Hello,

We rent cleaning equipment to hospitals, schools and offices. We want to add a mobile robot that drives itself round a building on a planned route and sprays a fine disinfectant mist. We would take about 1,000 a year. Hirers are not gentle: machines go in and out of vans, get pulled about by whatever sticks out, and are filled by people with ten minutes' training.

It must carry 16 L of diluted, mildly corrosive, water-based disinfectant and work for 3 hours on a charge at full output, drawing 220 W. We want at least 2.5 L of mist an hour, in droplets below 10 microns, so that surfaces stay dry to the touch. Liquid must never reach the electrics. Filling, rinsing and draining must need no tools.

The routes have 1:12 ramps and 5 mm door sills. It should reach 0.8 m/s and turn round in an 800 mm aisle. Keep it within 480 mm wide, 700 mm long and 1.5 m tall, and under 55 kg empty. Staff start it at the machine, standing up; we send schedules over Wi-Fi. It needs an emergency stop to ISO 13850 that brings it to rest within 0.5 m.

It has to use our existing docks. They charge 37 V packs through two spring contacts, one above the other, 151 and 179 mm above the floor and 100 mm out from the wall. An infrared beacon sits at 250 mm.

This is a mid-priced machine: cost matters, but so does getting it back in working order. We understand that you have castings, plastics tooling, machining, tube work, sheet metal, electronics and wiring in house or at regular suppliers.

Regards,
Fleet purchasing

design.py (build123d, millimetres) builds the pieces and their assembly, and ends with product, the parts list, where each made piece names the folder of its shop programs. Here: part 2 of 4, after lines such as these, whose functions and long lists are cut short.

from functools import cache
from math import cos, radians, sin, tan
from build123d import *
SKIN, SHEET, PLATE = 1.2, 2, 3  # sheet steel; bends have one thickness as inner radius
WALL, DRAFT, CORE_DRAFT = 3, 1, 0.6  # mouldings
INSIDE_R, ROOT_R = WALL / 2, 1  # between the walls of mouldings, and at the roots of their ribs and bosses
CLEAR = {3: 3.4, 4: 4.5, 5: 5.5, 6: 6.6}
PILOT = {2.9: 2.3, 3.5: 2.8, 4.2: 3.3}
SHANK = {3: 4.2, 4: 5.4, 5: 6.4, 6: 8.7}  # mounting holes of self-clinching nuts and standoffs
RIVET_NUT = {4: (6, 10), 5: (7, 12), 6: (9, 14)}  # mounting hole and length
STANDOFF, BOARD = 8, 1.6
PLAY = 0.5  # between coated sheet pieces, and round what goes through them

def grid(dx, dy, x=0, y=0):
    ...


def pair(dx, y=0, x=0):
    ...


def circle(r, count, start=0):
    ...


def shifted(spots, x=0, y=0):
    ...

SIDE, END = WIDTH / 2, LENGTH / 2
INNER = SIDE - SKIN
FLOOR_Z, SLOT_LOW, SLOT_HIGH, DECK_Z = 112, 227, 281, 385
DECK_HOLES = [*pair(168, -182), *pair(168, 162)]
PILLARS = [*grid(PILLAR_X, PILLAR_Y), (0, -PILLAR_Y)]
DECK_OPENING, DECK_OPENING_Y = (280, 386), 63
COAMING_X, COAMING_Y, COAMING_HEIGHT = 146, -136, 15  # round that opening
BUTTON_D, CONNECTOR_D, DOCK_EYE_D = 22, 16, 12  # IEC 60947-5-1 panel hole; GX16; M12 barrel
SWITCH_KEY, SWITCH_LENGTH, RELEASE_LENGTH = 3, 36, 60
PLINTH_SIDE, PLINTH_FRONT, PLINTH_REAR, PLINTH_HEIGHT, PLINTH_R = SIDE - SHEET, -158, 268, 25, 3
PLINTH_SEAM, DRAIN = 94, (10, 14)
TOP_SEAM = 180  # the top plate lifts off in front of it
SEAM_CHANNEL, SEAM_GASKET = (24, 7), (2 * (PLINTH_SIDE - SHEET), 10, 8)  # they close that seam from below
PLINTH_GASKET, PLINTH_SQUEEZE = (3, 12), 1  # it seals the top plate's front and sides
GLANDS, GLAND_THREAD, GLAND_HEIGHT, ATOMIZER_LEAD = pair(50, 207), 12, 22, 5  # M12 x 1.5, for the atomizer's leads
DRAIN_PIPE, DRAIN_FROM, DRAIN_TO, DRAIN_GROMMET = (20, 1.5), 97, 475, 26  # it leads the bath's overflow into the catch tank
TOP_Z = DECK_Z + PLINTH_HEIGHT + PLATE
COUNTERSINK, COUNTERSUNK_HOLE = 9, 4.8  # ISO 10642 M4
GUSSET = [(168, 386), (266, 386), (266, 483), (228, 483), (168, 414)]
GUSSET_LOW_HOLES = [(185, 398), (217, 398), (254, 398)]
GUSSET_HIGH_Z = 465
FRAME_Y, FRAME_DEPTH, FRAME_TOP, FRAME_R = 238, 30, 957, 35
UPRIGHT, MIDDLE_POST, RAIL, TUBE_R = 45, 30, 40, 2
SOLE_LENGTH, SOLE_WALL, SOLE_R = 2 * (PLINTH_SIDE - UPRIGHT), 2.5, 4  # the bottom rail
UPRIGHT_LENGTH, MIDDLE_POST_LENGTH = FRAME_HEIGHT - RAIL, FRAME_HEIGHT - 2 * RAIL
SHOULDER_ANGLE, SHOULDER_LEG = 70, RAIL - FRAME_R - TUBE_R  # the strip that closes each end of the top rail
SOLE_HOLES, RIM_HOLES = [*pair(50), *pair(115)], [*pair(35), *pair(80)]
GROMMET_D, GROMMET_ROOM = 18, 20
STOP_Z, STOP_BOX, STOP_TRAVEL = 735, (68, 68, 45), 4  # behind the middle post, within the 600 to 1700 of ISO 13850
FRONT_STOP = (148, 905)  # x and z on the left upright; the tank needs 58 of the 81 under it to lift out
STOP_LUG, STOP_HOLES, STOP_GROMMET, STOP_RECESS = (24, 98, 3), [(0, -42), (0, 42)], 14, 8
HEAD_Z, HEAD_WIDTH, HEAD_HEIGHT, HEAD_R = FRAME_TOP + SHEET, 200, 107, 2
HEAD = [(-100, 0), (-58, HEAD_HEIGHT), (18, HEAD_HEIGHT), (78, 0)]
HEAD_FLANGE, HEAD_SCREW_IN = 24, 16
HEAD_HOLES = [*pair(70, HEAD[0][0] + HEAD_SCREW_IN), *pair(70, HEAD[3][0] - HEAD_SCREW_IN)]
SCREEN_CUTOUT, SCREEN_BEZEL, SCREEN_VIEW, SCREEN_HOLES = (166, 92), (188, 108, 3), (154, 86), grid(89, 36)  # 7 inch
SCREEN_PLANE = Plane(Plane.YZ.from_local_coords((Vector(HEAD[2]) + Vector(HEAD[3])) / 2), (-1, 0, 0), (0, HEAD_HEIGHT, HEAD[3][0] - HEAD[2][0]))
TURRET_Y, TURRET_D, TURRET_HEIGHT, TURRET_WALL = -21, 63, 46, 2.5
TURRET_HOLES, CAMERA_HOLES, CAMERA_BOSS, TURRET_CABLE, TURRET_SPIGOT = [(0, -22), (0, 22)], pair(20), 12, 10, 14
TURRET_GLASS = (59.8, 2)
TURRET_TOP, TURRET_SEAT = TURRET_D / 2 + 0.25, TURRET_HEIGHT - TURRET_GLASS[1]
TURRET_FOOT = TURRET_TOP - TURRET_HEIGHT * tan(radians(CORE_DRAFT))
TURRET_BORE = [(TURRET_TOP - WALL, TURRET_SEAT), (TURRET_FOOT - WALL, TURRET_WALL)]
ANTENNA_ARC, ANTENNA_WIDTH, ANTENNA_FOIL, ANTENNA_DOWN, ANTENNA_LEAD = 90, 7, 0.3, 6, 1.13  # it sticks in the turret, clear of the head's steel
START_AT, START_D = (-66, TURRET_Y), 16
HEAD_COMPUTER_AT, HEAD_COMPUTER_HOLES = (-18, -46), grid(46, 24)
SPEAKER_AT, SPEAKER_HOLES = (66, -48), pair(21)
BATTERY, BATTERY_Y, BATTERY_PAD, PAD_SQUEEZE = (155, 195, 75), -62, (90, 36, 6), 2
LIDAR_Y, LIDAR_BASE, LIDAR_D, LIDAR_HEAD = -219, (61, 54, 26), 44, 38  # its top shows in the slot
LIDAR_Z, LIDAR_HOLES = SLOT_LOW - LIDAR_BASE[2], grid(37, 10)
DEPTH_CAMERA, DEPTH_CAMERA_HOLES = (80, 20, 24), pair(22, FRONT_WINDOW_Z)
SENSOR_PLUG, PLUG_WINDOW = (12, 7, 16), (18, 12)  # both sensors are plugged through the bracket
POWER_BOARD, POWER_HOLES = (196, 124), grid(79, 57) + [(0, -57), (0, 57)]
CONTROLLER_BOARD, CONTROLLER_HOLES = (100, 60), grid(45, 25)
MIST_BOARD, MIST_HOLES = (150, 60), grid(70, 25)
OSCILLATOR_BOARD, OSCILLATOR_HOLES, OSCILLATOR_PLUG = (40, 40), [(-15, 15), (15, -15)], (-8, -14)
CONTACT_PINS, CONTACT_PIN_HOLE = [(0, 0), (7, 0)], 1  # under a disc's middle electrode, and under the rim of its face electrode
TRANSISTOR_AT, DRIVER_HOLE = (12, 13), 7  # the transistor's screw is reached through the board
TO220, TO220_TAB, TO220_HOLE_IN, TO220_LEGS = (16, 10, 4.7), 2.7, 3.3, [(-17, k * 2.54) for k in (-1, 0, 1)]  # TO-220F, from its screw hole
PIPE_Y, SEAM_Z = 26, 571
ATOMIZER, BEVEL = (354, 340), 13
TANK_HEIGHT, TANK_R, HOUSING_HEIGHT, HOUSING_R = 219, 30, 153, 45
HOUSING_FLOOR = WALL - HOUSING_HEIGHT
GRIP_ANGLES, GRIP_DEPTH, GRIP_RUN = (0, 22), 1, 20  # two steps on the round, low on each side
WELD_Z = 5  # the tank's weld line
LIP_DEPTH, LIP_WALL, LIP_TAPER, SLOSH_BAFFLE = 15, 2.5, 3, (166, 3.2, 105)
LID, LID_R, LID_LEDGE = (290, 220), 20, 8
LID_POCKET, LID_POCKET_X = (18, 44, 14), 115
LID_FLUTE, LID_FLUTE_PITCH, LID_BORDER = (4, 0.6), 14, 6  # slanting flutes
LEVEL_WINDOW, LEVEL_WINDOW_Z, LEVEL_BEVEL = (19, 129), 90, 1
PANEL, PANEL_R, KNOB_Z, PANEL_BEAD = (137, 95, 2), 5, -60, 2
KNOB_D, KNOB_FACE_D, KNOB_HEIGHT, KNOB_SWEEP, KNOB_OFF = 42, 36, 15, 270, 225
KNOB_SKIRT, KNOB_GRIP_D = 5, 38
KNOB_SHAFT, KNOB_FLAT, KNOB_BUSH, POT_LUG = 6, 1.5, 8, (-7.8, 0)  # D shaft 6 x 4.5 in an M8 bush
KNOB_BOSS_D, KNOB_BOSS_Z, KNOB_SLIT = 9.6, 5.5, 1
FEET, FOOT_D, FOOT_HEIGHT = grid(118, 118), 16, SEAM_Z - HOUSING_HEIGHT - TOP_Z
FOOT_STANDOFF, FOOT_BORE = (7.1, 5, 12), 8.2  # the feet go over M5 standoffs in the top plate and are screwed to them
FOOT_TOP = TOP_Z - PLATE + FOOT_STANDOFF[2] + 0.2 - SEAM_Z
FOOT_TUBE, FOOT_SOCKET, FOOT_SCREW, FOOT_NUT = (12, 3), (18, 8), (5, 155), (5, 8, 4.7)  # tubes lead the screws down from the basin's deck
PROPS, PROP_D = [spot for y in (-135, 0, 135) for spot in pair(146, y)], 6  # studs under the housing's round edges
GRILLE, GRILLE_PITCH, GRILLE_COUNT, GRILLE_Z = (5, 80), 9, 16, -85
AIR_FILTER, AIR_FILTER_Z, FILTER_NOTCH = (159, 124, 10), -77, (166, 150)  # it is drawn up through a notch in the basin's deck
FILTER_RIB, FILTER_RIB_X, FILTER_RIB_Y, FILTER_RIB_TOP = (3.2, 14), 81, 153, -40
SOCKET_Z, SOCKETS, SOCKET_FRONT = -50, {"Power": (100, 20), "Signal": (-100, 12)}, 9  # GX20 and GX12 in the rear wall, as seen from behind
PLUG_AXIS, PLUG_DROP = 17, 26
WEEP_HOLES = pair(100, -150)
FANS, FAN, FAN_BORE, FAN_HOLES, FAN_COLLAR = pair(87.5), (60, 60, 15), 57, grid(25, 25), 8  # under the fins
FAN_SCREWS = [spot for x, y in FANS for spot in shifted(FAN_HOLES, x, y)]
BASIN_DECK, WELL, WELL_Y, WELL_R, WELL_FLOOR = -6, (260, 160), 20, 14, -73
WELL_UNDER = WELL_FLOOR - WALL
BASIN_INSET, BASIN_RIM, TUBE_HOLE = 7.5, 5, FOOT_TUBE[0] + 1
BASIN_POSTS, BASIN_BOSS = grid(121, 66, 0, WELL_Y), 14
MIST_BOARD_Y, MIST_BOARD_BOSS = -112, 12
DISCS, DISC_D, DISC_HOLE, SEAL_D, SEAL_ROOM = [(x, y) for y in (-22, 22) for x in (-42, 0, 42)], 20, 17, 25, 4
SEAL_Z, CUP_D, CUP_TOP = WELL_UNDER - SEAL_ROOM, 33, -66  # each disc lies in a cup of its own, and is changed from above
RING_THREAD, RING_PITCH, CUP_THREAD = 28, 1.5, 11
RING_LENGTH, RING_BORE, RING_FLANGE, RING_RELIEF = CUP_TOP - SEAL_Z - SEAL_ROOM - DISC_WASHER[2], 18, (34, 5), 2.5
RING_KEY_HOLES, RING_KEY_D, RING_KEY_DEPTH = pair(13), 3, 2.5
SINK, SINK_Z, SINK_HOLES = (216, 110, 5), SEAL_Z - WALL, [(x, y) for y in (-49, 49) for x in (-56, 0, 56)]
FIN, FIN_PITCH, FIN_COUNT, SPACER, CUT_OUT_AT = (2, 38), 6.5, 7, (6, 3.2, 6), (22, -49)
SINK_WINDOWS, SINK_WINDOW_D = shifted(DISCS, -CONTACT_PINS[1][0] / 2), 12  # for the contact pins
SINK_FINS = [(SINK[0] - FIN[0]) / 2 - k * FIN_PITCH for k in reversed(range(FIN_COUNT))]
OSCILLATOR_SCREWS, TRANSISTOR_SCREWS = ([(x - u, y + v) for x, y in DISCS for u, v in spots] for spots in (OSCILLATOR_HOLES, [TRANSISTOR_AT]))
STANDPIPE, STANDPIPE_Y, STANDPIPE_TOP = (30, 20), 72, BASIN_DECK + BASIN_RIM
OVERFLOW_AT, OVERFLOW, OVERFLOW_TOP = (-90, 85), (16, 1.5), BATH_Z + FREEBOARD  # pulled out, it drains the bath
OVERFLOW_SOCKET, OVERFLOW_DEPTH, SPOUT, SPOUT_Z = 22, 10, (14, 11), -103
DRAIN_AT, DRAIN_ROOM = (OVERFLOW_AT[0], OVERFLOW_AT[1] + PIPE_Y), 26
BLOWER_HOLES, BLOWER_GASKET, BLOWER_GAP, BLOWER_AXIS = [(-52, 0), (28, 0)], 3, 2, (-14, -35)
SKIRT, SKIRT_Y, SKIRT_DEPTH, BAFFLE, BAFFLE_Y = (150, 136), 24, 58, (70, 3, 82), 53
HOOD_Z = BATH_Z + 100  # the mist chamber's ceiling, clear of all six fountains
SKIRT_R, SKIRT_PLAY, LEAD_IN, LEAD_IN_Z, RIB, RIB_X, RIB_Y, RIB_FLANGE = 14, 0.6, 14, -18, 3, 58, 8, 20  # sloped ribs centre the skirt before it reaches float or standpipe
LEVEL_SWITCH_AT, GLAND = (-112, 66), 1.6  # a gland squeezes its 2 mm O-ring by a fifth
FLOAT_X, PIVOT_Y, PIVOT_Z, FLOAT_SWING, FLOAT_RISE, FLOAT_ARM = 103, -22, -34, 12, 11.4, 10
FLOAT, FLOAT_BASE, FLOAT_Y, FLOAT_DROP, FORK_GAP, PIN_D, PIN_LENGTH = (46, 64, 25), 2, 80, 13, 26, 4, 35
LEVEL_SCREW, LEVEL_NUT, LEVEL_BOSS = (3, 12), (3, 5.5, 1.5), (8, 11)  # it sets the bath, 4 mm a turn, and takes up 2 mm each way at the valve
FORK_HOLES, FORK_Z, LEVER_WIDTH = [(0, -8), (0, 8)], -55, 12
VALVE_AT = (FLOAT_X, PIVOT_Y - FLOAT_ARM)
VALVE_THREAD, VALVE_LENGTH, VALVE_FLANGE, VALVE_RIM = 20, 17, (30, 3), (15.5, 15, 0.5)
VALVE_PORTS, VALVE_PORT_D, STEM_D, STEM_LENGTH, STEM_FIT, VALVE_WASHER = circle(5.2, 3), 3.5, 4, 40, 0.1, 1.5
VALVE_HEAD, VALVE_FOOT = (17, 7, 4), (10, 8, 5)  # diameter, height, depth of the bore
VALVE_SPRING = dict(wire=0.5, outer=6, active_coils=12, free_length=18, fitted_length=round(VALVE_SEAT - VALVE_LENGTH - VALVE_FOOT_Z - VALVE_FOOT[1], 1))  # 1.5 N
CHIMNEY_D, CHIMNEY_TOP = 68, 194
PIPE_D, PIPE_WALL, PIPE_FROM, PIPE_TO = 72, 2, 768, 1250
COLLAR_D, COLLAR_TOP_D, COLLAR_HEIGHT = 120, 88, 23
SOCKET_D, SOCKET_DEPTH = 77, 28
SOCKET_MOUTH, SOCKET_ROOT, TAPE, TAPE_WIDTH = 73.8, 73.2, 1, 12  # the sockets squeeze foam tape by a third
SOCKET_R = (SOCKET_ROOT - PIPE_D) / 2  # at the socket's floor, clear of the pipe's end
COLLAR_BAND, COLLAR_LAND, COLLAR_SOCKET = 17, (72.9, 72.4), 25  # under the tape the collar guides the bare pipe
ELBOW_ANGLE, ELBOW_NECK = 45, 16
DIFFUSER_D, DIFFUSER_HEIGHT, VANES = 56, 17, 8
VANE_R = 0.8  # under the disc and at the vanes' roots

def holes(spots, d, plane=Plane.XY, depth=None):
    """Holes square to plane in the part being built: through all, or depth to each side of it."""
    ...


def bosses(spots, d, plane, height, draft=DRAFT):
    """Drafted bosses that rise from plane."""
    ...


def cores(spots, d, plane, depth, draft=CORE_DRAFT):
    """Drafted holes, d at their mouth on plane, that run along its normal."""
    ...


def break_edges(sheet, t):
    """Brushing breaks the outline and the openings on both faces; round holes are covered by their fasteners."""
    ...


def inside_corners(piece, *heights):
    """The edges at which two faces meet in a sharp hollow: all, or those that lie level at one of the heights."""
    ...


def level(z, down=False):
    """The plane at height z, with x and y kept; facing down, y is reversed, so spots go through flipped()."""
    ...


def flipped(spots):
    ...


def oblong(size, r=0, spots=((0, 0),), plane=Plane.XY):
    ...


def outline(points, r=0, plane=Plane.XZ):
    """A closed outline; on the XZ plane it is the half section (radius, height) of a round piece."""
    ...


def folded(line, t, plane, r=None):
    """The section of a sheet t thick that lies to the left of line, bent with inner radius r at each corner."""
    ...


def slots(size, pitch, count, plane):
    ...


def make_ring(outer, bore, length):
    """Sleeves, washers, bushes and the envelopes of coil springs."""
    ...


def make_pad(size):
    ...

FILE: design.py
def make_deck(brushed=True):
    with BuildPart() as deck:
        extrude(folded([(END - SKIN - PLAY, 0), (-END, 0), (-END, SLOT_HIGH - DECK_Z)], SKIN, Plane.YZ), INNER - PLAY, both=True)
        extrude(oblong(DECK_OPENING, 12, [(0, DECK_OPENING_Y)]), -SKIN, mode=Mode.SUBTRACT)
        holes(DECK_HOLES, CLEAR[3])
        holes(PILLARS[:-1], CLEAR[4])
        holes(PILLARS[-1:], SHANK[4])
        if brushed:
            break_edges(deck, SKIN)
    return deck.part


def make_coaming():
    """One half. What gets under the top plate stays outside the pair, and leaves by the plinth's notches."""
    with BuildPart() as coaming:
        extrude(folded([(0, COAMING_Y), (COAMING_X, COAMING_Y), (COAMING_X, PLINTH_REAR - SHEET)], SKIN, Plane.XY), COAMING_HEIGHT / 2, both=True)
    return coaming.part


def make_plinth_gasket():
    """Foam tape along the inside of the plinth's edge, drawn as free."""
    side, front, rear = PLINTH_SIDE - SHEET, PLINTH_FRONT + SHEET, TOP_SEAM - SEAM_CHANNEL[0] / 2
    with BuildPart() as gasket:
        extrude(folded([(-side, rear), (-side, front), (side, front), (side, rear)], PLINTH_GASKET[0], Plane.XY, PLAY), PLINTH_GASKET[1])
    return gasket.part


def make_plinth_half(end, brushed):
    """A U from the seam round the front or the rear; a drain notch lies at the seam."""
    side = PLINTH_SIDE if end > PLINTH_SEAM else -PLINTH_SIDE
    with BuildPart() as half:
        extrude(folded([(side, PLINTH_SEAM), (side, end), (-side, end), (-side, PLINTH_SEAM)], SHEET, Plane.XY, PLINTH_R), PLINTH_HEIGHT)
        extrude(oblong((DRAIN[0], 2 * DRAIN[1]), 3, [(PLINTH_SEAM, 0)], Plane.YZ), SIDE, both=True, mode=Mode.SUBTRACT)
        if end > PLINTH_SEAM:
            holes(shifted(GUSSET_LOW_HOLES, 0, -DECK_Z), SHANK[4], Plane.YZ)
        if brushed:
            break_edges(half, SHEET)
    return half.part


def make_plinth_front(brushed=True):
    return make_plinth_half(PLINTH_FRONT, brushed)


def make_plinth_rear(brushed=True):
    return make_plinth_half(PLINTH_REAR, brushed)


def plinth_top(front, rear):
    return oblong((2 * (PLINTH_SIDE - PLAY), rear - front - 2 * PLAY), PLINTH_R + 1.5, [(0, (front + rear) / 2)])


def make_top_plate(brushed=True):
    """It carries the atomizer, and is the roof over battery and computers: a screw or a grommet closes each of its holes."""
    with BuildPart() as plate:
        extrude(plinth_top(PLINTH_FRONT, TOP_SEAM), PLATE)
        with Locations(level(PLATE)), Locations(*PILLARS):
            CounterSinkHole(COUNTERSUNK_HOLE / 2, COUNTERSINK / 2, counter_sink_angle=90)
        holes(shifted(FEET, 0, PIPE_Y), FOOT_STANDOFF[0])
        holes([DRAIN_AT], DRAIN_GROMMET)
        if brushed:
            break_edges(plate, PLATE)
    return plate.part


def make_frame_seat(brushed=True):
    with BuildPart() as seat:
        extrude(plinth_top(TOP_SEAM, PLINTH_REAR), PLATE)
        holes(shifted(SOLE_HOLES, 0, FRAME_Y), CLEAR[6])
        holes([(0, FRAME_Y)], GROMMET_D)
        holes(GLANDS, GLAND_THREAD + 0.3)
        if brushed:
            break_edges(seat, PLATE)
    return seat.part


def make_seam_channel():
    """It holds the gasket under the seam, and props the top plate's rear edge."""
    half, depth = SEAM_CHANNEL[0] / 2, SEAM_CHANNEL[1]
    with BuildPart() as channel:
        extrude(folded([(-half, depth), (-half, 0), (half, 0), (half, depth)], SKIN, Plane.YZ), SEAM_GASKET[0] / 2, both=True)
    return channel.part


def make_seam_gasket():
    with BuildPart() as gasket:
        extrude(oblong(SEAM_GASKET, 1), SEAM_GASKET[2])
    return gasket.part


def make_gusset():
    with BuildPart() as gusset:
        extrude(outline(shifted(GUSSET, -FRAME_Y, -DECK_Z), 3, Plane.XY), SHEET)
        holes(shifted([*GUSSET_LOW_HOLES, (FRAME_Y, GUSSET_HIGH_Z)], -FRAME_Y, -DECK_Z), CLEAR[4])
    return gusset.part


# ======== Rear frame and head


def tube(size, plane=Plane.XY, wall=SKIN, r=TUBE_R):
    """The section of a rectangular tube."""
    with BuildSketch(plane) as section:
        RectangleRounded(*size, r)
        RectangleRounded(size[0] - 2 * wall, size[1] - 2 * wall, r - wall, mode=Mode.SUBTRACT)
    return section.sketch


def make_frame_upright():
    with BuildPart() as upright:
        extrude(tube((UPRIGHT, FRAME_DEPTH)), UPRIGHT_LENGTH)
        holes([(0, GUSSET_HIGH_Z - TOP_Z)], RIVET_NUT[4][0], Plane.YZ.offset(UPRIGHT / 2), PLATE)
    return upright.part


def make_stop_upright():
    """The left upright; its front wall carries the front stop button, together with the rail."""
    x, z, front = FRONT_STOP[0] - PLINTH_SIDE + UPRIGHT / 2, FRONT_STOP[1] - TOP_Z, Plane.XZ.offset(FRAME_DEPTH / 2)
    with BuildPart() as upright:
        add(make_frame_upright())
        holes(shifted(STOP_HOLES[:1], x, z), RIVET_NUT[4][0], front, PLATE)
        holes([(x, z)], STOP_GROMMET, front, PLATE)
    return upright.part


def make_frame_post():
    """The cables climb inside it, and its rear wall carries the rear stop button."""
    back, stop = Plane.XZ.offset(-FRAME_DEPTH / 2), STOP_Z - TOP_Z - RAIL
    with BuildPart() as post:
        extrude(tube((MIDDLE_POST, FRAME_DEPTH)), MIDDLE_POST_LENGTH)
        holes(shifted(STOP_HOLES, 0, stop), RIVET_NUT[4][0], back, PLATE)
        holes([(0, stop)], STOP_GROMMET, back, PLATE)
    return post.part


def make_frame_sole():
    with BuildPart() as sole:
        extrude(tube((FRAME_DEPTH, RAIL), Plane.YZ, SOLE_WALL, SOLE_R), SOLE_LENGTH / 2, both=True)
        holes(SOLE_HOLES, RIVET_NUT[6][0], level(-RAIL / 2), PLATE)
        holes([(0, 0)], GROMMET_ROOM)
    return sole.part


def make_frame_rail():
    """It lies on the uprights and carries the head; its ends are milled to the round of the shoulders."""
    with BuildPart() as rail:
        extrude(tube((FRAME_DEPTH, RAIL), Plane.YZ), PLINTH_SIDE, both=True)
        with BuildSketch(Plane.XZ) as side:
            Rectangle(2 * PLINTH_SIDE, RAIL)
            fillet(side.vertices().group_by(Axis.Y)[-1], FRAME_R)
        extrude(amount=FRAME_DEPTH, both=True, mode=Mode.INTERSECT)
        holes(RIM_HOLES, RIVET_NUT[5][0], level(RAIL / 2), PLATE)
        holes(shifted(STOP_HOLES[1:], FRONT_STOP[0], FRONT_STOP[1] - FRAME_TOP + RAIL / 2), RIVET_NUT[4][0], Plane.XZ.offset(FRAME_DEPTH / 2), PLATE)
        holes([(FRONT_STOP[0], 0)], GROMMET_ROOM, level(-RAIL / 2), PLATE)
        holes([(0, 0)], GROMMET_ROOM)
    return rail.part


def make_frame_shoulder():
    """A rolled strip between the rail's side walls; its origin is the middle of the round."""
    section = oblong((SKIN, FRAME_DEPTH - 2 * SKIN), 0, [(FRAME_R - SKIN / 2, 0)])
    with BuildPart() as shoulder:
        revolve(section, Axis((0, 0, 0), (0, -1, 0)), SHOULDER_ANGLE)
        extrude(section, -SHOULDER_LEG)
    return shoulder.part


def make_head_floor():
    front, rear = HEAD[0][0] + 3, HEAD[3][0] - 4
    with BuildPart() as floor:
        extrude(oblong((HEAD_WIDTH - 1, rear - front), 2, [(0, (front + rear) / 2)]), SHEET)
        holes(RIM_HOLES, CLEAR[5])
        holes(HEAD_HOLES, CLEAR[4])
        holes([(0, 0)], GROMMET_D)
        holes(shifted(HEAD_COMPUTER_HOLES, *HEAD_COMPUTER_AT) + shifted(SPEAKER_HOLES, *SPEAKER_AT), SHANK[3])
        holes([SPEAKER_AT, *shifted(circle(9, 6), *SPEAKER_AT)], 5)
    return floor.part


def head_section():
    front, front_top, rear_top, rear = HEAD
    return folded([(rear[0] - HEAD_FLANGE, 0), rear, rear_top, front_top, front, (front[0] + HEAD_FLANGE, 0)], SKIN, Plane.YZ, HEAD_R)


def make_head_shell(brushed=True):
    with BuildPart() as shell:
        extrude(head_section(), HEAD_WIDTH / 2, both=True)
        extrude(oblong(SCREEN_CUTOUT, 2, plane=SCREEN_PLANE), -SKIN, mode=Mode.SUBTRACT)
        holes(SCREEN_HOLES, SHANK[3], SCREEN_PLANE, SHEET)
        holes(HEAD_HOLES, SHANK[4], depth=SHEET)
        top = level(HEAD_HEIGHT)
        holes([START_AT], START_D + PLAY, top, SHEET)
        holes([(0, TURRET_Y)], TURRET_SPIGOT + PLAY, top, SHEET)
        holes(shifted(TURRET_HOLES, 0, TURRET_Y), CLEAR[3], top, SHEET)
        if brushed:
            break_edges(shell, SKIN)
    return shell.part


def make_head_cheek():
    """It fills the end of the head's shell."""
    front, rear = HEAD[0][0] + HEAD_FLANGE + 0.3, HEAD[3][0] - HEAD_FLANGE - 0.3
    with BuildPart() as cheek:
        with BuildSketch():
            add(outline(HEAD, HEAD_R + SKIN, Plane.XY))
            offset(amount=-SKIN)
            Polygon((front, 0), (rear, 0), (rear, 5), (front, 5), align=None)
        extrude(amount=SKIN)
    return cheek.part


def make_turret():
    """A cup that widens upward by its draft; the camera looks up through a pane in its mouth."""
    pane = TURRET_GLASS[0] / 2 + 0.2
    with BuildPart() as turret:
        revolve(outline([(0, 0), (TURRET_FOOT, 0), (TURRET_TOP, TURRET_HEIGHT), (pane + 0.05, TURRET_HEIGHT), (pane, TURRET_SEAT), *TURRET_BORE, (0, TURRET_WALL)]), Axis.Z)
        bosses([(0, 0)], TURRET_SPIGOT, level(0, down=True), 2.5)
        cores([(0, 0)], TURRET_CABLE, level(TURRET_WALL, down=True), TURRET_WALL + 2.5)
        bosses(CAMERA_HOLES + TURRET_HOLES, 6.5, level(TURRET_WALL), CAMERA_BOSS - TURRET_WALL)
        cores(CAMERA_HOLES, PILOT[2.9], level(CAMERA_BOSS, down=True), CAMERA_BOSS - TURRET_WALL)
        cores(TURRET_HOLES, PILOT[2.9], Plane.XY, CAMERA_BOSS - TURRET_WALL)
    return turret.part


def make_turret_pane():
    return make_ring(TURRET_GLASS[0], 0, TURRET_GLASS[1])


# ======== Atomizer


def wall_plane(z, rear=False):
    """The plane of the atomizer's drafted front or rear wall, with its origin at height z and its normal outward."""
    way, lean = (1 if rear else -1), radians(DRAFT)
    return Plane((0, way * (ATOMIZER[1] / 2 - abs(z) * tan(lean)), z), (-way, 0, 0), (0, way * cos(lean), sin(lean) * (1 if z > 0 else -1)))


@cache
def atomizer_body(tank, inset=0):
    """The tank's or the housing's outer form, or what lies inset inside it."""
    height, radius, along, across = (TANK_HEIGHT, TANK_R, Axis.X, Axis.X) if tank else (HOUSING_HEIGHT, HOUSING_R, Axis.Y, Axis.Y)
    with BuildPart() as body:
        extrude(oblong([size - 2 * inset for size in ATOMIZER], plane=level(0, down=not tank)), height - inset, taper=DRAFT)
        fillet(body.edges().filter_by(along).group_by(Axis.Z)[-1 if tank else 0], radius - inset)
        ends = body.faces().sort_by(across)
        chamfer([edge for face in (ends[0], ends[-1]) for edge in face.edges() if abs(edge.center().Z) > 1], BEVEL - 0.6 * inset)
    return body.part


def atomizer_plan(inset, z):
    with BuildSketch(level(z)) as plan:
        Rectangle(ATOMIZER[0] - 2 * inset, ATOMIZER[1] - 2 * inset)
        chamfer(plan.vertices(), BEVEL - 0.6 * inset)
        fillet(plan.vertices(), WALL)
    return plan.sketch


def level_slot(grow=0):
    return oblong([size + 2 * grow for size in LEVEL_WINDOW], LEVEL_WINDOW[0] / 2 + grow, plane=wall_plane(LEVEL_WINDOW_Z))


def make_tank():
    """An upturned cup with the filling opening in its top; its rim is butt welded to that of the floor."""
    with BuildPart() as tank:
        add(atomizer_body(True))
        add(atomizer_body(True, WALL), mode=Mode.SUBTRACT)
        extrude(oblong([size + 2 * WALL for size in LID], LID_R + WALL, plane=level(TANK_HEIGHT - WALL)), -WALL)
        fillet(inside_corners(tank), INSIDE_R)
        extrude(oblong(LID, LID_R, plane=level(TANK_HEIGHT)), -WALL, mode=Mode.SUBTRACT)
        extrude(oblong([size - 2 * LID_LEDGE for size in LID], LID_R - LID_LEDGE, plane=level(TANK_HEIGHT)), -2 * WALL, mode=Mode.SUBTRACT)
        fillet(inside_corners(tank, TANK_HEIGHT - WALL), PLAY)
        split(bisect_by=level(WELD_Z))  # both rims are drawn as the hot plate leaves them
        extrude(level_slot(), -2 * WALL, mode=Mode.SUBTRACT)
        extrude(level_slot(LEVEL_BEVEL), -LEVEL_BEVEL, taper=45, mode=Mode.SUBTRACT)
    return tank.part


def make_level_window():
    with BuildPart() as window:
        width = LEVEL_WINDOW[0] - 0.4
        extrude(oblong((width, LEVEL_WINDOW[1] - 0.4), width / 2), -WALL)
        extrude(oblong((width + 12, LEVEL_WINDOW[1] + 12), width / 2 + 6, plane=level(-WALL)), -2)
        extrude(oblong((width - 4, LEVEL_WINDOW[1] - 4.4), width / 2 - 2, plane=level(-WALL - 2)), WALL, mode=Mode.SUBTRACT)
    return window.part


def make_tank_floor():
    """With the mist chamber's hood, the chimney and four baffles against slosh above it; below it are the locating lip and the skirt that dips into the bath.
    A baffle in the hood keeps splashes out of the standpipe, and turns the air down on the bath."""
    r, lean = CHIMNEY_D / 2, (CHIMNEY_TOP - WALL) * tan(radians(DRAFT))
    with BuildPart() as floor:
        add(atomizer_body(True))
        split(bisect_by=level(WELD_Z), keep=Keep.BOTTOM)
        extrude(atomizer_plan(WALL, WALL), WELD_Z, mode=Mode.SUBTRACT)
        extrude(atomizer_plan(WALL + PLAY, 0), -LIP_DEPTH, taper=LIP_TAPER)
        fillet(inside_corners(floor, 0), PLAY)
        extrude(atomizer_plan(WALL + PLAY + LIP_WALL, -LIP_DEPTH), LIP_DEPTH, taper=CORE_DRAFT, mode=Mode.SUBTRACT)
        below = level(0, down=True)
        extrude(oblong(SKIRT, SKIRT_R, [(0, -SKIRT_Y)], below), SKIRT_DEPTH, taper=CORE_DRAFT)
        extrude(oblong(SKIRT, SKIRT_R, [(0, SKIRT_Y)], level(WALL)), HOOD_Z, taper=CORE_DRAFT)
        fillet(floor.edges().group_by(Axis.Z)[-1], INSIDE_R + WALL)
        revolve(outline([(0, WALL), (r + lean, WALL), (r, CHIMNEY_TOP), (0, CHIMNEY_TOP)]), Axis.Z)
        with BuildSketch(level(WALL)):
            with PolarLocations(r + SLOSH_BAFFLE[0] / 2, 4, 45):
                Rectangle(*SLOSH_BAFFLE[:2])
        extrude(amount=SLOSH_BAFFLE[2], taper=0.5)
        fillet(inside_corners(floor), INSIDE_R)
        cores([(0, 0)], 2 * (r + lean - 2.5), Plane.XY, CHIMNEY_TOP, DRAFT)
        extrude(oblong([size - 5 for size in SKIRT], SKIRT_R - 2.5, [(0, SKIRT_Y)], level(-SKIRT_DEPTH)), SKIRT_DEPTH + HOOD_Z, taper=CORE_DRAFT, mode=Mode.SUBTRACT)
        extrude(oblong(BAFFLE, 0, [(0, -BAFFLE_Y)], level(HOOD_Z, down=True)), BAFFLE[2], taper=0.5)
        fillet(inside_corners(floor, HOOD_Z), INSIDE_R)
        bosses([VALVE_AT], VALVE_FLANGE[0], level(WALL), GLAND)
        holes([VALVE_AT], VALVE_THREAD + 5, level(WALL + GLAND), GLAND)
        holes([VALVE_AT], VALVE_THREAD + 0.4)
    return floor.part


def make_lid():
    """One of two like halves, with a closed finger pocket; the gaps round it vent the tank."""
    width, length, depth = LID_POCKET
    with BuildPart() as lid:
        with BuildSketch() as plan:
            RectangleRounded(LID[0] - 1, LID[1] - 1, LID_R - 0.5)
            Circle(COLLAR_D / 2 + 0.5, mode=Mode.SUBTRACT)
            split(bisect_by=Plane.YZ.offset(0.3))
        extrude(amount=WALL)
        with BuildSketch(level(WALL)):
            add(plan.sketch)
            offset(amount=-LID_BORDER, kind=Kind.INTERSECTION)
            with Locations((LID_POCKET_X, 0)):
                RectangleRounded(width + 2 * LID_BORDER, length + 2 * LID_BORDER, 2 * LID_BORDER, mode=Mode.SUBTRACT)
            add(slots((LID_FLUTE[0], 2 * LID[0]), LID_FLUTE_PITCH, 25, Plane.XY.rotated((0, 0, 45))), mode=Mode.INTERSECT)
        extrude(amount=-LID_FLUTE[1], mode=Mode.SUBTRACT)
        extrude(oblong((width + 4, length + 4), 8, [(LID_POCKET_X, 0)], level(0, down=True)), depth + 2 - WALL, taper=DRAFT)
        extrude(oblong(LID_POCKET, 6, [(LID_POCKET_X, 0)], level(WALL, down=True)), depth, taper=DRAFT, mode=Mode.SUBTRACT)
        extrude(oblong((110, 2), 0, [(65, -85), (65, 85)], level(0, down=True)), 6, taper=DRAFT)
    return lid.part


def grille():
    return slots(GRILLE, GRILLE_PITCH, GRILLE_COUNT, wall_plane(GRILLE_Z, rear=True))


def grip_step(angle, way):
    """The section of one step on the housing's round, which runs out downward."""
    r, lean = HOUSING_R - GRIP_DEPTH, radians(angle + 6)
    z = HOUSING_R - HOUSING_HEIGHT
    x, z = ATOMIZER[0] / 2 + z * tan(radians(DRAFT)) - HOUSING_R + r * cos(radians(angle)), z - r * sin(radians(angle))
    low = z - GRIP_RUN * cos(lean)
    return outline([(way * x, z), (way * SIDE, z), (way * SIDE, low), (way * (x - GRIP_RUN * sin(lean)), low)])


def filter_guides():
    """Two angle ribs on the housing's rear wall, and the ledge between them."""
    (thick, wide), floor = FILTER_RIB, level(HOUSING_FLOOR)
    with BuildPart() as guides:
        extrude(oblong((thick, 2 * wide), 0, pair(FILTER_RIB_X, FILTER_RIB_Y + wide - thick / 2), floor), FILTER_RIB_TOP - HOUSING_FLOOR, taper=0.5)
        extrude(oblong((wide, thick), 0, pair(FILTER_RIB_X - (wide - thick) / 2, FILTER_RIB_Y), floor), FILTER_RIB_TOP - HOUSING_FLOOR, taper=0.5)
        extrude(oblong((2 * FILTER_RIB_X, 2), 0, [(0, FILTER_RIB_Y + wide / 2)], floor), AIR_FILTER_Z - AIR_FILTER[1] / 2 + 0.2 - HOUSING_FLOOR, taper=DRAFT)
        add(atomizer_body(False, WALL / 2), mode=Mode.INTERSECT)
    return guides.part

def props():
    with BuildPart() as studs:
        bosses(flipped(PROPS), PROP_D, level(FOOT_HEIGHT - HOUSING_HEIGHT, down=True), 2 * FOOT_HEIGHT)
        add(atomizer_body(False, WALL / 2), mode=Mode.SUBTRACT)
    return studs.part


def make_air_filter():
    """Open-cell foam, 20 pores an inch, that is rinsed out; the tank's lip holds it down in its guides."""
    return make_pad(AIR_FILTER)


def make_foot_tube():
    d, wall = FOOT_TUBE
    return make_ring(d, d - 2 * wall, BASIN_DECK - FOOT_TOP)


def make_housing():
    """The cup under the tank. Hollow posts carry the basin; its screws go up through them. Air comes in by the grille and its filter, and leaves under the fans."""
    front, bottom, seat = wall_plane(KNOB_Z), -HOUSING_HEIGHT, WELL_UNDER - BASIN_BOSS
    floor, collar, mouth = level(HOUSING_FLOOR), level(HOUSING_FLOOR + FAN_COLLAR, down=True), level(FOOT_TOP + FOOT_SOCKET[1], down=True)
    with BuildPart() as housing:
        add(atomizer_body(False))
        add(atomizer_body(False, WALL), mode=Mode.SUBTRACT)
        add(filter_guides())
        bosses(BASIN_POSTS, 18, floor, seat - HOUSING_FLOOR)
        cores(BASIN_POSTS, 13, level(bottom), seat - WALL - bottom, DRAFT)
        bosses(flipped(FEET), FOOT_D, level(bottom, down=True), FOOT_HEIGHT)
        bosses(FEET, FOOT_SOCKET[0], floor, FOOT_TOP + FOOT_SOCKET[1] - HOUSING_FLOOR)
        bosses(FANS, FAN_BORE + 4, floor, FAN_COLLAR)
        fillet(inside_corners(housing), INSIDE_R)
        add(props())
        for way in (-1, 1):
            for angle in GRIP_ANGLES:
                extrude(grip_step(angle, way), ATOMIZER[1] / 2, both=True, mode=Mode.SUBTRACT)
        extrude(oblong([size + 0.6 + 2 * PANEL_BEAD for size in PANEL], PANEL_R + PANEL_BEAD, plane=front), PANEL[2])
        extrude(oblong([size + 0.6 for size in PANEL], PANEL_R, plane=front), PANEL[2], mode=Mode.SUBTRACT)
        holes([(0, 0)], KNOB_BUSH + 0.3, front, 2 * WALL)
        holes([POT_LUG], 3, front, 2 * WALL)
        extrude(grille(), -2 * WALL, mode=Mode.SUBTRACT)
        holes(BASIN_POSTS, 4.6)
        cores(flipped(FEET), TUBE_HOLE + 2, mouth, 1.2, 45)
        cores(flipped(FEET), FOOT_TUBE[0] + PLAY, mouth, FOOT_SOCKET[1])
        cores(FEET, FOOT_BORE + 2, level(bottom - FOOT_HEIGHT), 1.2, 45)
        cores(FEET, FOOT_BORE, level(bottom - FOOT_HEIGHT), FOOT_TOP - bottom + FOOT_HEIGHT)
        bosses(FAN_SCREWS, 7.5, floor, FAN_COLLAR)
        cores(FANS, FAN_BORE, level(bottom), WALL + FAN_COLLAR, DRAFT)
        cores(flipped(FAN_SCREWS), PILOT[3.5], collar, FAN_COLLAR)
        for x, d in SOCKETS.values():
            holes([(x, 0)], d + 0.3, wall_plane(SOCKET_Z, rear=True), 2 * WALL)
        holes([OVERFLOW_AT], DRAIN_ROOM)
        holes(WEEP_HOLES, 6)
    return housing.part


def well(grow, floor):
    """The basin's hollow, made larger all round by grow, down to floor."""
    with BuildPart() as hollow:
        extrude(oblong([size + 2 * grow for size in WELL], WELL_R + grow, [(0, -WELL_Y)], level(BASIN_DECK, down=True)), BASIN_DECK - floor, taper=DRAFT)
        fillet(hollow.edges().group_by(Axis.Z)[0], 2 + grow)
    return hollow.part


def standpipe(grow):
    with BuildPart() as pipe:
        extrude(oblong([size + 2 * grow for size in STANDPIPE], 3 + grow, [(0, STANDPIPE_Y)], level(WELL_UNDER)), STANDPIPE_TOP - WELL_UNDER, taper=DRAFT)
    return pipe.part


def guide_ribs():
    """Four ribs on the well's long walls and two T-shaped posts; a funnel for the tank's skirt slopes their tops."""
    post, foot, height, lean = SKIRT[0] / 2 + LEAD_IN + 2, level(WELL_FLOOR), BASIN_DECK - WELL_FLOOR, tan(radians(CORE_DRAFT))
    funnel = ((SKIRT_PLAY + WELL_FLOOR * lean, WELL_FLOOR), (SKIRT_PLAY + LEAD_IN_Z * lean, LEAD_IN_Z), (LEAD_IN, BASIN_DECK))
    with BuildPart() as ribs:
        extrude(oblong((RIB, WELL[1] + 2), 0, pair(RIB_X, WELL_Y), foot), height, taper=0.5)
        extrude(oblong((2 * post, RIB), 0, [(0, RIB_Y)], foot), height, taper=0.5)
        extrude(oblong((RIB, RIB_FLANGE), 0, pair(post, RIB_Y), foot), height, taper=0.5)
        loft([oblong([size + 2 * grow for size in SKIRT], 0, [(0, SKIRT_Y)], level(z)) for grow, z in funnel], ruled=True, mode=Mode.SUBTRACT)
    return ribs.part


def basin_plan(inset, z):
    """The deck's outline, with the notch over the air filter."""
    with BuildSketch(level(z)) as plan:
        add(atomizer_plan(BASIN_INSET + inset, 0))
        with Locations((0, FILTER_NOTCH[1] - inset)):
            Rectangle(FILTER_NOTCH[0] + 2 * inset, END, align=(Align.CENTER, Align.MIN), mode=Mode.SUBTRACT)
        fillet(plan.vertices().sort_by_distance((0, FILTER_NOTCH[1]))[:4], WALL)
    return plan.sketch


def make_basin(threaded=True):
    """A rimmed deck with the well of the bath, and four ribs that prop the tank's floor and with it the valve. All screw holes are blind and the tubes' holes have collars, so nothing drips on the boards."""
    above, below, sink, deck = level(WELL_FLOOR), level(WELL_UNDER, down=True), level(SINK_Z), level(BASIN_DECK)
    blower, fork, board = shifted(BLOWER_HOLES, 0, STANDPIPE_Y), shifted(FORK_HOLES, FLOAT_X, PIVOT_Y), shifted(MIST_HOLES, 0, MIST_BOARD_Y)
    socket_floor = WELL_FLOOR - OVERFLOW_DEPTH
    with BuildPart() as basin:
        extrude(basin_plan(0, BASIN_DECK), -WALL)
        extrude(basin_plan(0, BASIN_DECK), BASIN_RIM, taper=DRAFT)
        extrude(basin_plan(2, BASIN_DECK + BASIN_RIM), -BASIN_RIM, taper=DRAFT, mode=Mode.SUBTRACT)
        bosses(FEET, TUBE_HOLE + 4, deck, BASIN_RIM)
        cores(FEET, TUBE_HOLE, level(BASIN_DECK - WALL), WALL + BASIN_RIM, DRAFT)
        bosses(flipped(board), 6.5, level(BASIN_DECK - WALL, down=True), MIST_BOARD_BOSS)
        add(well(WALL, WELL_UNDER))
        fillet(inside_corners(basin, BASIN_DECK, BASIN_DECK - WALL), INSIDE_R)
        add(well(0, WELL_FLOOR), mode=Mode.SUBTRACT)
        extrude(oblong((SKIRT[0], 2), 0, [(0, WELL_Y + k * (WELL[1] / 2 + 2)) for k in (-1, 1)], level(BASIN_DECK)), -BASIN_DECK, taper=DRAFT)
        extrude(oblong((2, WELL[1] - 2 * WELL_R), 0, pair(WELL[0] / 2 + 2, WELL_Y), level(BASIN_DECK)), -BASIN_DECK, taper=DRAFT)
        add(guide_ribs())
        fillet(inside_corners(basin), ROOT_R)
        bosses(flipped([OVERFLOW_AT]), OVERFLOW_SOCKET + 5, level(WELL_FLOOR, down=True), OVERFLOW_DEPTH + WALL)
        bosses(flipped([OVERFLOW_AT]), SPOUT[0] + 1, level(socket_floor, down=True), socket_floor - SPOUT_Z)
        cores(flipped([OVERFLOW_AT]), OVERFLOW_SOCKET, level(WELL_FLOOR, down=True), OVERFLOW_DEPTH)
        cores(flipped([OVERFLOW_AT]), SPOUT[1], level(socket_floor, down=True), socket_floor - SPOUT_Z)
        add(standpipe(2.5))
        add(standpipe(0), mode=Mode.SUBTRACT)
        bosses(flipped(DISCS), CUP_D, below, WELL_UNDER - SINK_Z)
        bosses(DISCS, CUP_D, above, CUP_TOP - WELL_FLOOR)
        bosses(flipped(SINK_HOLES), 7.5, below, WELL_UNDER - SINK_Z)
        bosses(flipped(BASIN_POSTS), 9, below, BASIN_BOSS)
        bosses(fork, 7.5, above, FORK_Z - WELL_FLOOR)
        fillet(inside_corners(basin, WELL_FLOOR, WELL_UNDER, socket_floor - WALL), ROOT_R)
        cores(flipped(DISCS), RING_THREAD - RING_PITCH, level(CUP_TOP, down=True), CUP_TOP - SEAL_Z)
        fillet(inside_corners(basin, SEAL_Z), PLAY)
        holes(DISCS, DISC_HOLE)
        if threaded:
            holes(DISCS, RING_THREAD, level(CUP_TOP), CUP_THREAD)
        bosses([LEVEL_SWITCH_AT], 17, above, GLAND)
        holes([LEVEL_SWITCH_AT], 13, level(WELL_FLOOR + GLAND), GLAND)
        holes([LEVEL_SWITCH_AT], 8.3)
        bosses(flipped(blower), 7.5, below, BLOWER_GAP)
        bosses(SINK_HOLES, 7.5, above, 6)
        bosses(blower, 7.5, above, 9)
        cores(board, PILOT[2.9], level(BASIN_DECK - WALL - MIST_BOARD_BOSS), MIST_BOARD_BOSS)
        cores(SINK_HOLES, PILOT[3.5], sink, 13)
        cores(blower, PILOT[3.5], level(WELL_UNDER - BLOWER_GAP), 11)
        cores(BASIN_POSTS, PILOT[4.2], level(WELL_UNDER - BASIN_BOSS), BASIN_BOSS - 1)
        cores(flipped(fork), PILOT[2.9], level(FORK_Z, down=True), 9.5)
        cores(fork, 4, level(WELL_UNDER), 10)
    return basin.part


def ring_profile():
    """(radius, place) along the disc ring's outside, from its tip; the flange's underside is at 0."""
    r, root, (flange, thick) = RING_THREAD / 2, RING_THREAD / 2 - 1.1, RING_FLANGE
    return [(root, -RING_LENGTH), (r, r - root - RING_LENGTH), (r, -RING_RELIEF), (root, -RING_RELIEF), (root, 0), (flange / 2, 0), (flange / 2, thick)]


def make_disc_ring():
    """A pin key screws it into its cup until the flange meets the rim; the disc's seal then has its squeeze."""
    with BuildPart() as ring:
        revolve(outline([(RING_BORE / 2, -RING_LENGTH), *ring_profile(), (RING_BORE / 2, RING_FLANGE[1])]), Axis.Z)
        holes(RING_KEY_HOLES, RING_KEY_D, level(RING_FLANGE[1]), RING_KEY_DEPTH)
    return ring.part


def make_overflow_pipe():
    d, wall = OVERFLOW
    return make_ring(d, d - 2 * wall, OVERFLOW_TOP - WELL_FLOOR + OVERFLOW_DEPTH)


def sink_section():
    half, (thick, high) = SINK[0] / 2, FIN
    fins = [point for x in SINK_FINS for point in ((x - thick / 2, -SINK[2]), (x - thick / 2, -SINK[2] - high), (x + thick / 2, -SINK[2] - high), (x + thick / 2, -SINK[2]))]
    side = [*fins[:-1], (half, 0)]
    return side + [(-x, z) for x, z in side[::-1]]


def make_heat_sink():
    """It lies under the discs' cups, and carries the oscillators with their transistors and the cut-out."""
    with BuildPart() as sink:
        extrude(outline(sink_section()), SINK[1] / 2, both=True)
        holes(SINK_WINDOWS, SINK_WINDOW_D)
        holes(SINK_HOLES, 4)
        holes([*OSCILLATOR_SCREWS, *TRANSISTOR_SCREWS, CUT_OUT_AT], 3)
    return sink.part


def make_blower_gasket():
    with BuildPart() as gasket:
        extrude(oblong((98, 30), 4, [(-12, 0)]), BLOWER_GASKET)
        extrude(oblong(STANDPIPE, 3), BLOWER_GASKET, mode=Mode.SUBTRACT)
        holes(BLOWER_HOLES, 8)
    return gasket.part


def make_float_fork():
    side, pivot = FORK_GAP / 2 + SKIN, PIVOT_Z - FORK_Z
    with BuildPart() as fork:
        extrude(folded([(-side, pivot + PIN_D), (-side, 0), (side, 0), (side, pivot + PIN_D)], SKIN, Plane.XZ), 13, both=True)
        holes(FORK_HOLES, CLEAR[3])
        holes([(0, pivot)], PIN_D + 0.3, Plane.YZ)
    return fork.part


def make_float(drilled=True):
    """A box, open below, on a lever about the x axis; the screw in its short arm lifts the valve."""
    under, screw = level(-FLOAT_DROP), [(0, -FLOAT_ARM)]
    with BuildPart() as lever:
        extrude(oblong(FLOAT, 6, [(0, FLOAT_Y)], under), FLOAT[2], taper=DRAFT)
        fillet(lever.edges().group_by(Axis.Z)[-1], INSIDE_R + WALL)
        extrude(oblong((LEVER_WIDTH, FLOAT_Y), 0, [(0, FLOAT_Y / 2 - FLOAT_ARM - 5)], under), WALL)
        extrude(oblong((FORK_GAP - 2, 8), 0, plane=under), WALL)
        extrude(oblong((WALL, 11), 0, pair((FORK_GAP - WALL) / 2 - 0.4), under), FLOAT_DROP + 5.5, taper=DRAFT)
        bosses(screw, LEVEL_BOSS[0], under, LEVEL_BOSS[1])
        extrude(oblong([size - 2 * WALL for size in FLOAT], 3, [(0, FLOAT_Y)], under), FLOAT[2] - WALL, taper=DRAFT, mode=Mode.SUBTRACT)
        fillet(inside_corners(lever, WALL - FLOAT_DROP, FLOAT[2] - WALL - FLOAT_DROP).filter_by_position(Axis.Y, FLOAT_ARM, 2 * FLOAT_Y), INSIDE_R)
        if drilled:
            holes([(0, 0)], PIN_D - STEM_FIT, Plane.YZ)
            holes(screw, LEVEL_SCREW[0])
        else:
            cores(screw, PILOT[2.9], under, LEVEL_BOSS[1] - 1)
    return lever.part


def make_float_base():
    with BuildPart() as base:
        extrude(oblong(FLOAT, 6), FLOAT_BASE)
    return base.part


def make_valve_body():
    """Its seat, a narrow rim, is at z = 0, and its M20 x 1.5 thread goes down through the tank's floor."""
    r, (flange, thick), (outer, inner, rim) = VALVE_THREAD / 2, VALVE_FLANGE, VALVE_RIM
    seat = [(0, -rim), (inner / 2, -rim), (inner / 2, 0), (outer / 2, 0), (outer / 2 + rim, -rim), (flange / 2, -rim)]
    with BuildPart() as body:
        revolve(outline([*seat, (flange / 2, -thick), (r - 1.1, -thick), (r - 1.1, -thick - 3), (r, -thick - 3), (r, 1.1 - VALVE_LENGTH), (r - 1.1, -VALVE_LENGTH), (0, -VALVE_LENGTH)]), Axis.Z)
        holes([(0, 0)], STEM_D + 0.2)
        holes(VALVE_PORTS, VALVE_PORT_D)
    return body.part


def make_valve_end(d, height, depth):
    """A cap that is pressed on the stem; the mouth of its bore is at z = 0."""
    with BuildPart() as cap:
        Cylinder(d / 2, height, align=(Align.CENTER, Align.CENTER, Align.MIN))
        holes([(0, 0)], STEM_D - STEM_FIT, depth=depth)
    return cap.part


def make_valve_head():
    return make_valve_end(*VALVE_HEAD)


def make_valve_foot():
    return make_valve_end(*VALVE_FOOT)


def make_valve_washer():
    return make_ring(VALVE_HEAD[0], STEM_D - STEM_FIT, VALVE_WASHER)


def make_valve_spring():
    return make_ring(VALVE_SPRING["outer"], VALVE_SPRING["outer"] - 2 * VALVE_SPRING["wire"], VALVE_SPRING["fitted_length"])


def panel_ticks():
    """From and to of the marks for off and the three steps."""
    ways = [radians(KNOB_OFF - k * KNOB_SWEEP / 3) for k in range(4)]
    return [[(r * cos(a), r * sin(a)) for r in (KNOB_D / 2 + 3, KNOB_D / 2 + 7)] for a in ways]


def make_control_panel():
    with BuildPart() as panel:
        extrude(oblong(PANEL, PANEL_R), PANEL[2])
        holes([(0, 0)], KNOB_BUSH + 0.3)
        with BuildSketch(level(PANEL[2])):
            with PolarLocations(KNOB_D / 2 + 5, 4, KNOB_OFF, -KNOB_SWEEP, endpoint=True):
                Rectangle(4, 0.3)
        extrude(amount=-0.3, mode=Mode.SUBTRACT)
    return panel.part


def knob_shaft(d, plane):
    with BuildSketch(plane) as shaft:
        Circle(d / 2)
        split(bisect_by=Plane.YZ.offset(d / 2 - KNOB_SHAFT / 2 + KNOB_FLAT), keep=Keep.BOTTOM)
    return shaft.sketch


def make_knob():
    """Its pointer lies along x. A spring ring closes its slit boss on the shaft."""
    r, grip, face, boss, top = KNOB_D / 2, KNOB_GRIP_D / 2, KNOB_FACE_D / 2, KNOB_BOSS_D / 2, KNOB_HEIGHT
    with BuildPart() as knob:
        revolve(outline([(r, 0), (r - 0.2, KNOB_SKIRT), (grip + 0.3, KNOB_SKIRT + 0.5), (grip, top - 1), (face, top), (0, top), (0, KNOB_BOSS_Z), (boss, KNOB_BOSS_Z), (boss + 0.1, top - 2.5),
                         (grip - 2.2, top - 2.5), (grip - 1.9, KNOB_SKIRT - 1), (r - 2.3, KNOB_SKIRT - 2), (r - 2.2, 0)]), Axis.Z)
        fillet(inside_corners(knob, KNOB_SKIRT - 2, top - 2.5), ROOT_R)
        extrude(knob_shaft(KNOB_SHAFT - 0.08, level(KNOB_BOSS_Z)), top - 8, mode=Mode.SUBTRACT)
        extrude(oblong((KNOB_SLIT, 2 * KNOB_BOSS_D), plane=level(KNOB_BOSS_Z)), top - 9, taper=DRAFT, mode=Mode.SUBTRACT)
        extrude(oblong((12, 1.2), 0.6, [(10, 0)], level(top)), -0.5, mode=Mode.SUBTRACT)
    return knob.part


# ======== Pipe and spray head


def make_collar():
    """It is cemented on the chimney and takes the pipe; z = 0 is the tank's top."""
    foot, top, high = COLLAR_D / 2, COLLAR_TOP_D / 2, COLLAR_HEIGHT
    pipe, chimney, grip = PIPE_FROM - SEAM_Z - TANK_HEIGHT, CHIMNEY_TOP - TANK_HEIGHT, CHIMNEY_D / 2 + 0.08
    mouth, band, (land, root) = grip + COLLAR_SOCKET * tan(radians(DRAFT)), high - COLLAR_BAND, (d / 2 for d in COLLAR_LAND)
    lead_in = SOCKET_MOUTH / 2 + 0.8
    with BuildPart() as collar:
        revolve(outline([(foot, -2), (foot - 0.1, 1), (top, high), (lead_in, high), (SOCKET_ROOT / 2 + 0.15, high - 2), (SOCKET_ROOT / 2, band), (land, band - 1), (root, pipe),
                         (grip - 2.5, pipe), (grip - 2.5, chimney), (grip, chimney), (mouth, chimney - COLLAR_SOCKET), (mouth + 2.2, chimney - COLLAR_SOCKET), (mouth + 2.5, chimney - 1),
                         (root + 2.3, chimney + 1), (SOCKET_MOUTH / 2 + 2.4, high - 2.5), (top - 1.3, high - 2.5), (foot - 2.6, 0.2), (foot - 2.5, -2)]), Axis.Z)
    return collar.part


def make_mist_pipe():
    return make_ring(PIPE_D, PIPE_D - 2 * PIPE_WALL, PIPE_TO - PIPE_FROM)


MITRE = Plane((0, 0, 0), (1, 0, 0), (0, -sin(radians(ELBOW_ANGLE / 2)), cos(radians(ELBOW_ANGLE / 2))))


def elbow_leg(bore):
    """The outside or the bore of the elbow's upright leg, rounded over the mitre and cut at it."""
    mouth = -ELBOW_NECK - SOCKET_DEPTH
    if bore:
        ball = PIPE_D / 2 - 2.5
        side = [(ball + 0.2, -ELBOW_NECK), (SOCKET_ROOT / 2, -ELBOW_NECK), (SOCKET_MOUTH / 2, mouth)]
        hollow, r = side[1], SOCKET_R
    else:
        ball = PIPE_D / 2
        side = [(ball + 0.15, 4 - ELBOW_NECK), (SOCKET_D / 2, 1.5 - ELBOW_NECK), (SOCKET_D / 2 + 0.3, mouth)]
        hollow, r = side[0], INSIDE_R
    with BuildPart() as leg:
        with BuildSketch(Plane.XZ) as section:
            with BuildLine():
                RadiusArc((0, ball), (ball, 0), ball)
                Polyline((ball, 0), *side, (0, mouth), (0, ball))
            make_face()
            fillet(section.vertices().sort_by_distance(hollow)[0], r)
        revolve(axis=Axis.Z)
        split(bisect_by=MITRE, keep=Keep.BOTTOM)
    return leg.part


def make_elbow_half():  # two are welded together at the mitre
    with BuildPart() as half:
        add(elbow_leg(False))
        add(elbow_leg(True), mode=Mode.SUBTRACT)
    return half.part


def diffuser_cone():
    """The diffuser's outer form; z = 0 is the elbow's mouth."""
    r, low = SOCKET_MOUTH / 2 - 0.05, SOCKET_ROOT / 2 - 0.15
    return [(0, -SOCKET_DEPTH), (low - SOCKET_R, -SOCKET_DEPTH), (low, SOCKET_R - SOCKET_DEPTH), (r, 0), (r - 2.2, 0), (DIFFUSER_D / 2, DIFFUSER_HEIGHT - 1.5), (DIFFUSER_D / 2 - 0.5, DIFFUSER_HEIGHT), (0, DIFFUSER_HEIGHT)]


def make_diffuser():
    """A ring that is cemented into the elbow's mouth; vanes carry the disc that fans the mist out."""
    r, disc, top = SOCKET_MOUTH / 2, DIFFUSER_D / 2, DIFFUSER_HEIGHT
    with BuildPart() as diffuser:
        with BuildSketch(level(top, down=True)):
            with PolarLocations(disc + 3, VANES, 180 / VANES):
                Rectangle(12, 1.9)
        extrude(amount=top + 6, taper=CORE_DRAFT)
        revolve(outline([(r - 1.8, -SOCKET_DEPTH), (r + 1, -SOCKET_DEPTH), (r + 1, 0), (r - 2.2, 0)]), Axis.Z)
        revolve(outline([(0, top), (disc + 1, top), (disc + 1, top - 1.5), (disc - 1, top - 2), (disc - 1.4, 3), (disc - 2.8, 3), (disc - 3.2, top - 2), (0, top - 2)]), Axis.Z)
        revolve(outline(diffuser_cone()), Axis.Z, mode=Mode.INTERSECT)
        fillet(inside_corners(diffuser).filter_by_position(Axis.Z, top / 2, top), VANE_R)
    return diffuser.part


# ======== Circuit boards


def make_board(size, mounts):
    with BuildPart() as board:
        extrude(oblong(size, 3), BOARD)
        holes(mounts, 3.2)
    return board.part


def make_power_board():
    return make_board(POWER_BOARD, POWER_HOLES)


def make_controller_board():
    return make_board(CONTROLLER_BOARD, CONTROLLER_HOLES)


def make_mist_board():
    return make_board(MIST_BOARD, MIST_HOLES)


def make_oscillator_board():
    with BuildPart() as board:
        add(make_board(OSCILLATOR_BOARD, OSCILLATOR_HOLES))
        holes(CONTACT_PINS, CONTACT_PIN_HOLE)
        holes([TRANSISTOR_AT], DRIVER_HOLE)
        holes(shifted(TO220_LEGS, *TRANSISTOR_AT), 1.1)
    return board.part


# ======== Bought units, by their outer forms


def make_battery():
    with BuildPart() as pack:
        extrude(oblong(BATTERY, 5), BATTERY[2])
        fillet(pack.edges().group_by(Axis.Z)[-1], 3)
        with Locations((-63, BATTERY[1] / 2 + 6, 55)):
            Box(18, 12, 10)
    return pack.part


def make_battery_pad():
    return make_pad(BATTERY_PAD)


def make_cased_unit(size, flange, mounts, hole, sockets, way):
    """A finned case on a flange, with a row of sockets on its front (way -1) or rear (1)."""
    with BuildPart() as unit:
        extrude(oblong((flange, size[1]), 3), 2)
        extrude(oblong(size, 3), size[2])
        extrude(oblong((4, size[1]), 0, [(x, 0) for x in range(-48, 49, 8)], level(size[2])), -6, mode=Mode.SUBTRACT)
        extrude(oblong((14, 8), 0, [(x, way * (size[1] / 2 + 4)) for x in sockets], level(9)), 12)
        holes(mounts, hole)
    return unit.part


def make_lidar_base():
    with BuildPart() as base:
        extrude(oblong((84, 34), 4), 3)
        extrude(oblong(LIDAR_BASE, 3), LIDAR_BASE[2])
        holes(LIDAR_HOLES, CLEAR[3])
        holes([(0, 0)], 20, level(LIDAR_BASE[2]), 8)
        extrude(oblong(SENSOR_PLUG, 2), -SENSOR_PLUG[2])
        screws = grid(LIDAR_BASE[0] / 2 - 5, LIDAR_BASE[1] / 2 - 5)
        holes(screws, 5.5, level(LIDAR_BASE[2]), 1.5)
        bosses(screws, 4.5, level(LIDAR_BASE[2] - 1.5), 1.4, 20)
    return base.part


def make_lidar_head():
    with BuildPart() as head:
        r = LIDAR_D / 2
        revolve(outline([(0, -8), (9.95, -8), (9.95, 1), (r, 1), (r - 0.5, LIDAR_HEAD - 2), (r - 2.5, LIDAR_HEAD), (0, LIDAR_HEAD)]), Axis.Z)
        holes(pair(7, 30), 9, Plane.XZ.offset(r), 4)
    return head.part


def make_depth_camera():
    """Its back is at y = 0."""
    with BuildPart() as camera:
        extrude(oblong((DEPTH_CAMERA[0], DEPTH_CAMERA[2]), 8, plane=Plane.XZ), DEPTH_CAMERA[1])
        holes([*pair(26), (8, 0)], 9, Plane.XZ.offset(DEPTH_CAMERA[1]), 1)
        holes([(x, 0) for x, _ in DEPTH_CAMERA_HOLES], 3, Plane.XZ, 8)
        extrude(oblong(SENSOR_PLUG, 2, plane=Plane.XZ), -SENSOR_PLUG[2])
    return camera.part


def make_screen():
    with BuildPart() as screen:
        extrude(oblong(SCREEN_BEZEL, 5), SCREEN_BEZEL[2])
        extrude(oblong([size - 1 for size in SCREEN_CUTOUT], 2), -9)
        extrude(oblong(SCREEN_VIEW, plane=level(SCREEN_BEZEL[2])), -0.4, mode=Mode.SUBTRACT)
        holes(SCREEN_HOLES, CLEAR[3])
    return screen.part


def make_head_computer():
    with BuildPart() as computer:
        extrude(oblong((100, 56), 3), BOARD)
        extrude(oblong((26, 26), 0, [(-18, 0)]), 9)
        extrude(oblong((12, 9), 0, [(x, y) for x in (8, 24) for y in (-16, 0, 16)]), 8)
        holes(HEAD_COMPUTER_HOLES, 3.2)
    return computer.part


def antenna_section():
    """Its foil lies on the turret's bore, below the pane's seat."""
    high, low = (Vector(corner) for corner in TURRET_BORE)
    back = [high + (low - high).normalized() * down for down in (ANTENNA_DOWN, ANTENNA_DOWN + ANTENNA_WIDTH)]
    return outline([*back, *(corner - (ANTENNA_FOIL, 0) for corner in back[::-1])])


def make_antenna():
    with BuildPart() as antenna:
        revolve(antenna_section(), Axis.Z, ANTENNA_ARC)
    return antenna.part


def make_speaker():
    with BuildPart() as speaker:
        extrude(oblong((50, 10), 5), 1.5)
        revolve(outline([(0, 0), (16, 0), (16, 3), (9, 9), (9, 15), (0, 15)]), Axis.Z)
        cores([(0, 0)], 28, Plane.XY, 5, 58)
        holes(SPEAKER_HOLES, CLEAR[3])
    return speaker.part


def make_code_camera():
    with BuildPart() as camera:
        extrude(oblong((47, 26), 4), BOARD)
        extrude(oblong((18, 18)), 10)
        revolve(outline([(0, 10), (6, 10), (6, 22), (8, 24), (8, 29), (0, 29)]), Axis.Z)
        holes(CAMERA_HOLES, 3.2)
    return camera.part


def make_panel_unit(d, length, head):
    """A switch, socket or sensor with a threaded barrel, which hangs from z = 0; head: its half section above."""
    with BuildPart() as unit:
        revolve(outline([(0, -length), (d / 2 - 1, -length), (d / 2, 1 - length), (d / 2, 0), *head, (0, head[-1][1])]), Axis.Z)
    return unit.part


def make_stop_body():
    """A closed station on two lugs; its lead leaves through its back."""
    with BuildPart() as body:
        extrude(oblong(STOP_LUG, 4), STOP_LUG[2])
        extrude(oblong(STOP_BOX, 6), STOP_BOX[2])
        fillet(body.edges().group_by(Axis.Z)[-1], 3)
        bosses([(0, 0)], 30, level(STOP_BOX[2]), 8, 7)
        holes([(0, 0)], 14, level(STOP_BOX[2] + 8), 4 + STOP_TRAVEL)
        holes([(0, 0)], STOP_GROMMET + 8, depth=STOP_RECESS)
        holes(STOP_HOLES, CLEAR[4])
    return body.part


def make_stop_mushroom():
    with BuildPart() as mushroom:
        revolve(outline([(0, -4), (6.95, -4), (6.95, STOP_TRAVEL), (20, STOP_TRAVEL), (20, STOP_TRAVEL + 6), (13, STOP_TRAVEL + 10), (0, STOP_TRAVEL + 11)]), Axis.Z)
    return mushroom.part


def make_rotary_switch(length):
    """Its contact block, which clips on from behind, is drawn as part of the barrel."""
    with BuildPart() as switch:
        add(make_panel_unit(BUTTON_D, length, [(15, 0), (14, 2)]))
        extrude(oblong((7, 26), 3, plane=level(2)), 7)
        extrude(oblong((SWITCH_KEY, 3), 0, [(0, BUTTON_D / 2)]), -1)
    return switch.part


def make_socket(d):
    return make_panel_unit(d, 14, [(d / 2 + 1.5, 0), (d / 2 + 1.5, 2), (d / 2, 2), (d / 2, SOCKET_FRONT)])


def make_plug(d):
    """An angled plug whose ring screws on the socket; its lead leaves along -y."""
    r = d / 2
    with BuildPart() as plug:
        revolve(outline([(r, 2), (r + 1.5, 2), (r + 1.5, 11), (r - 1, 11), (r - 1, 22), (r - 3, 24), (0, 24), (0, SOCKET_FRONT), (r, SOCKET_FRONT)]), Axis.Z)
        bosses([(0, PLUG_AXIS)], d / 2 + 2, Plane.XZ, PLUG_DROP, 2)
    return plug.part
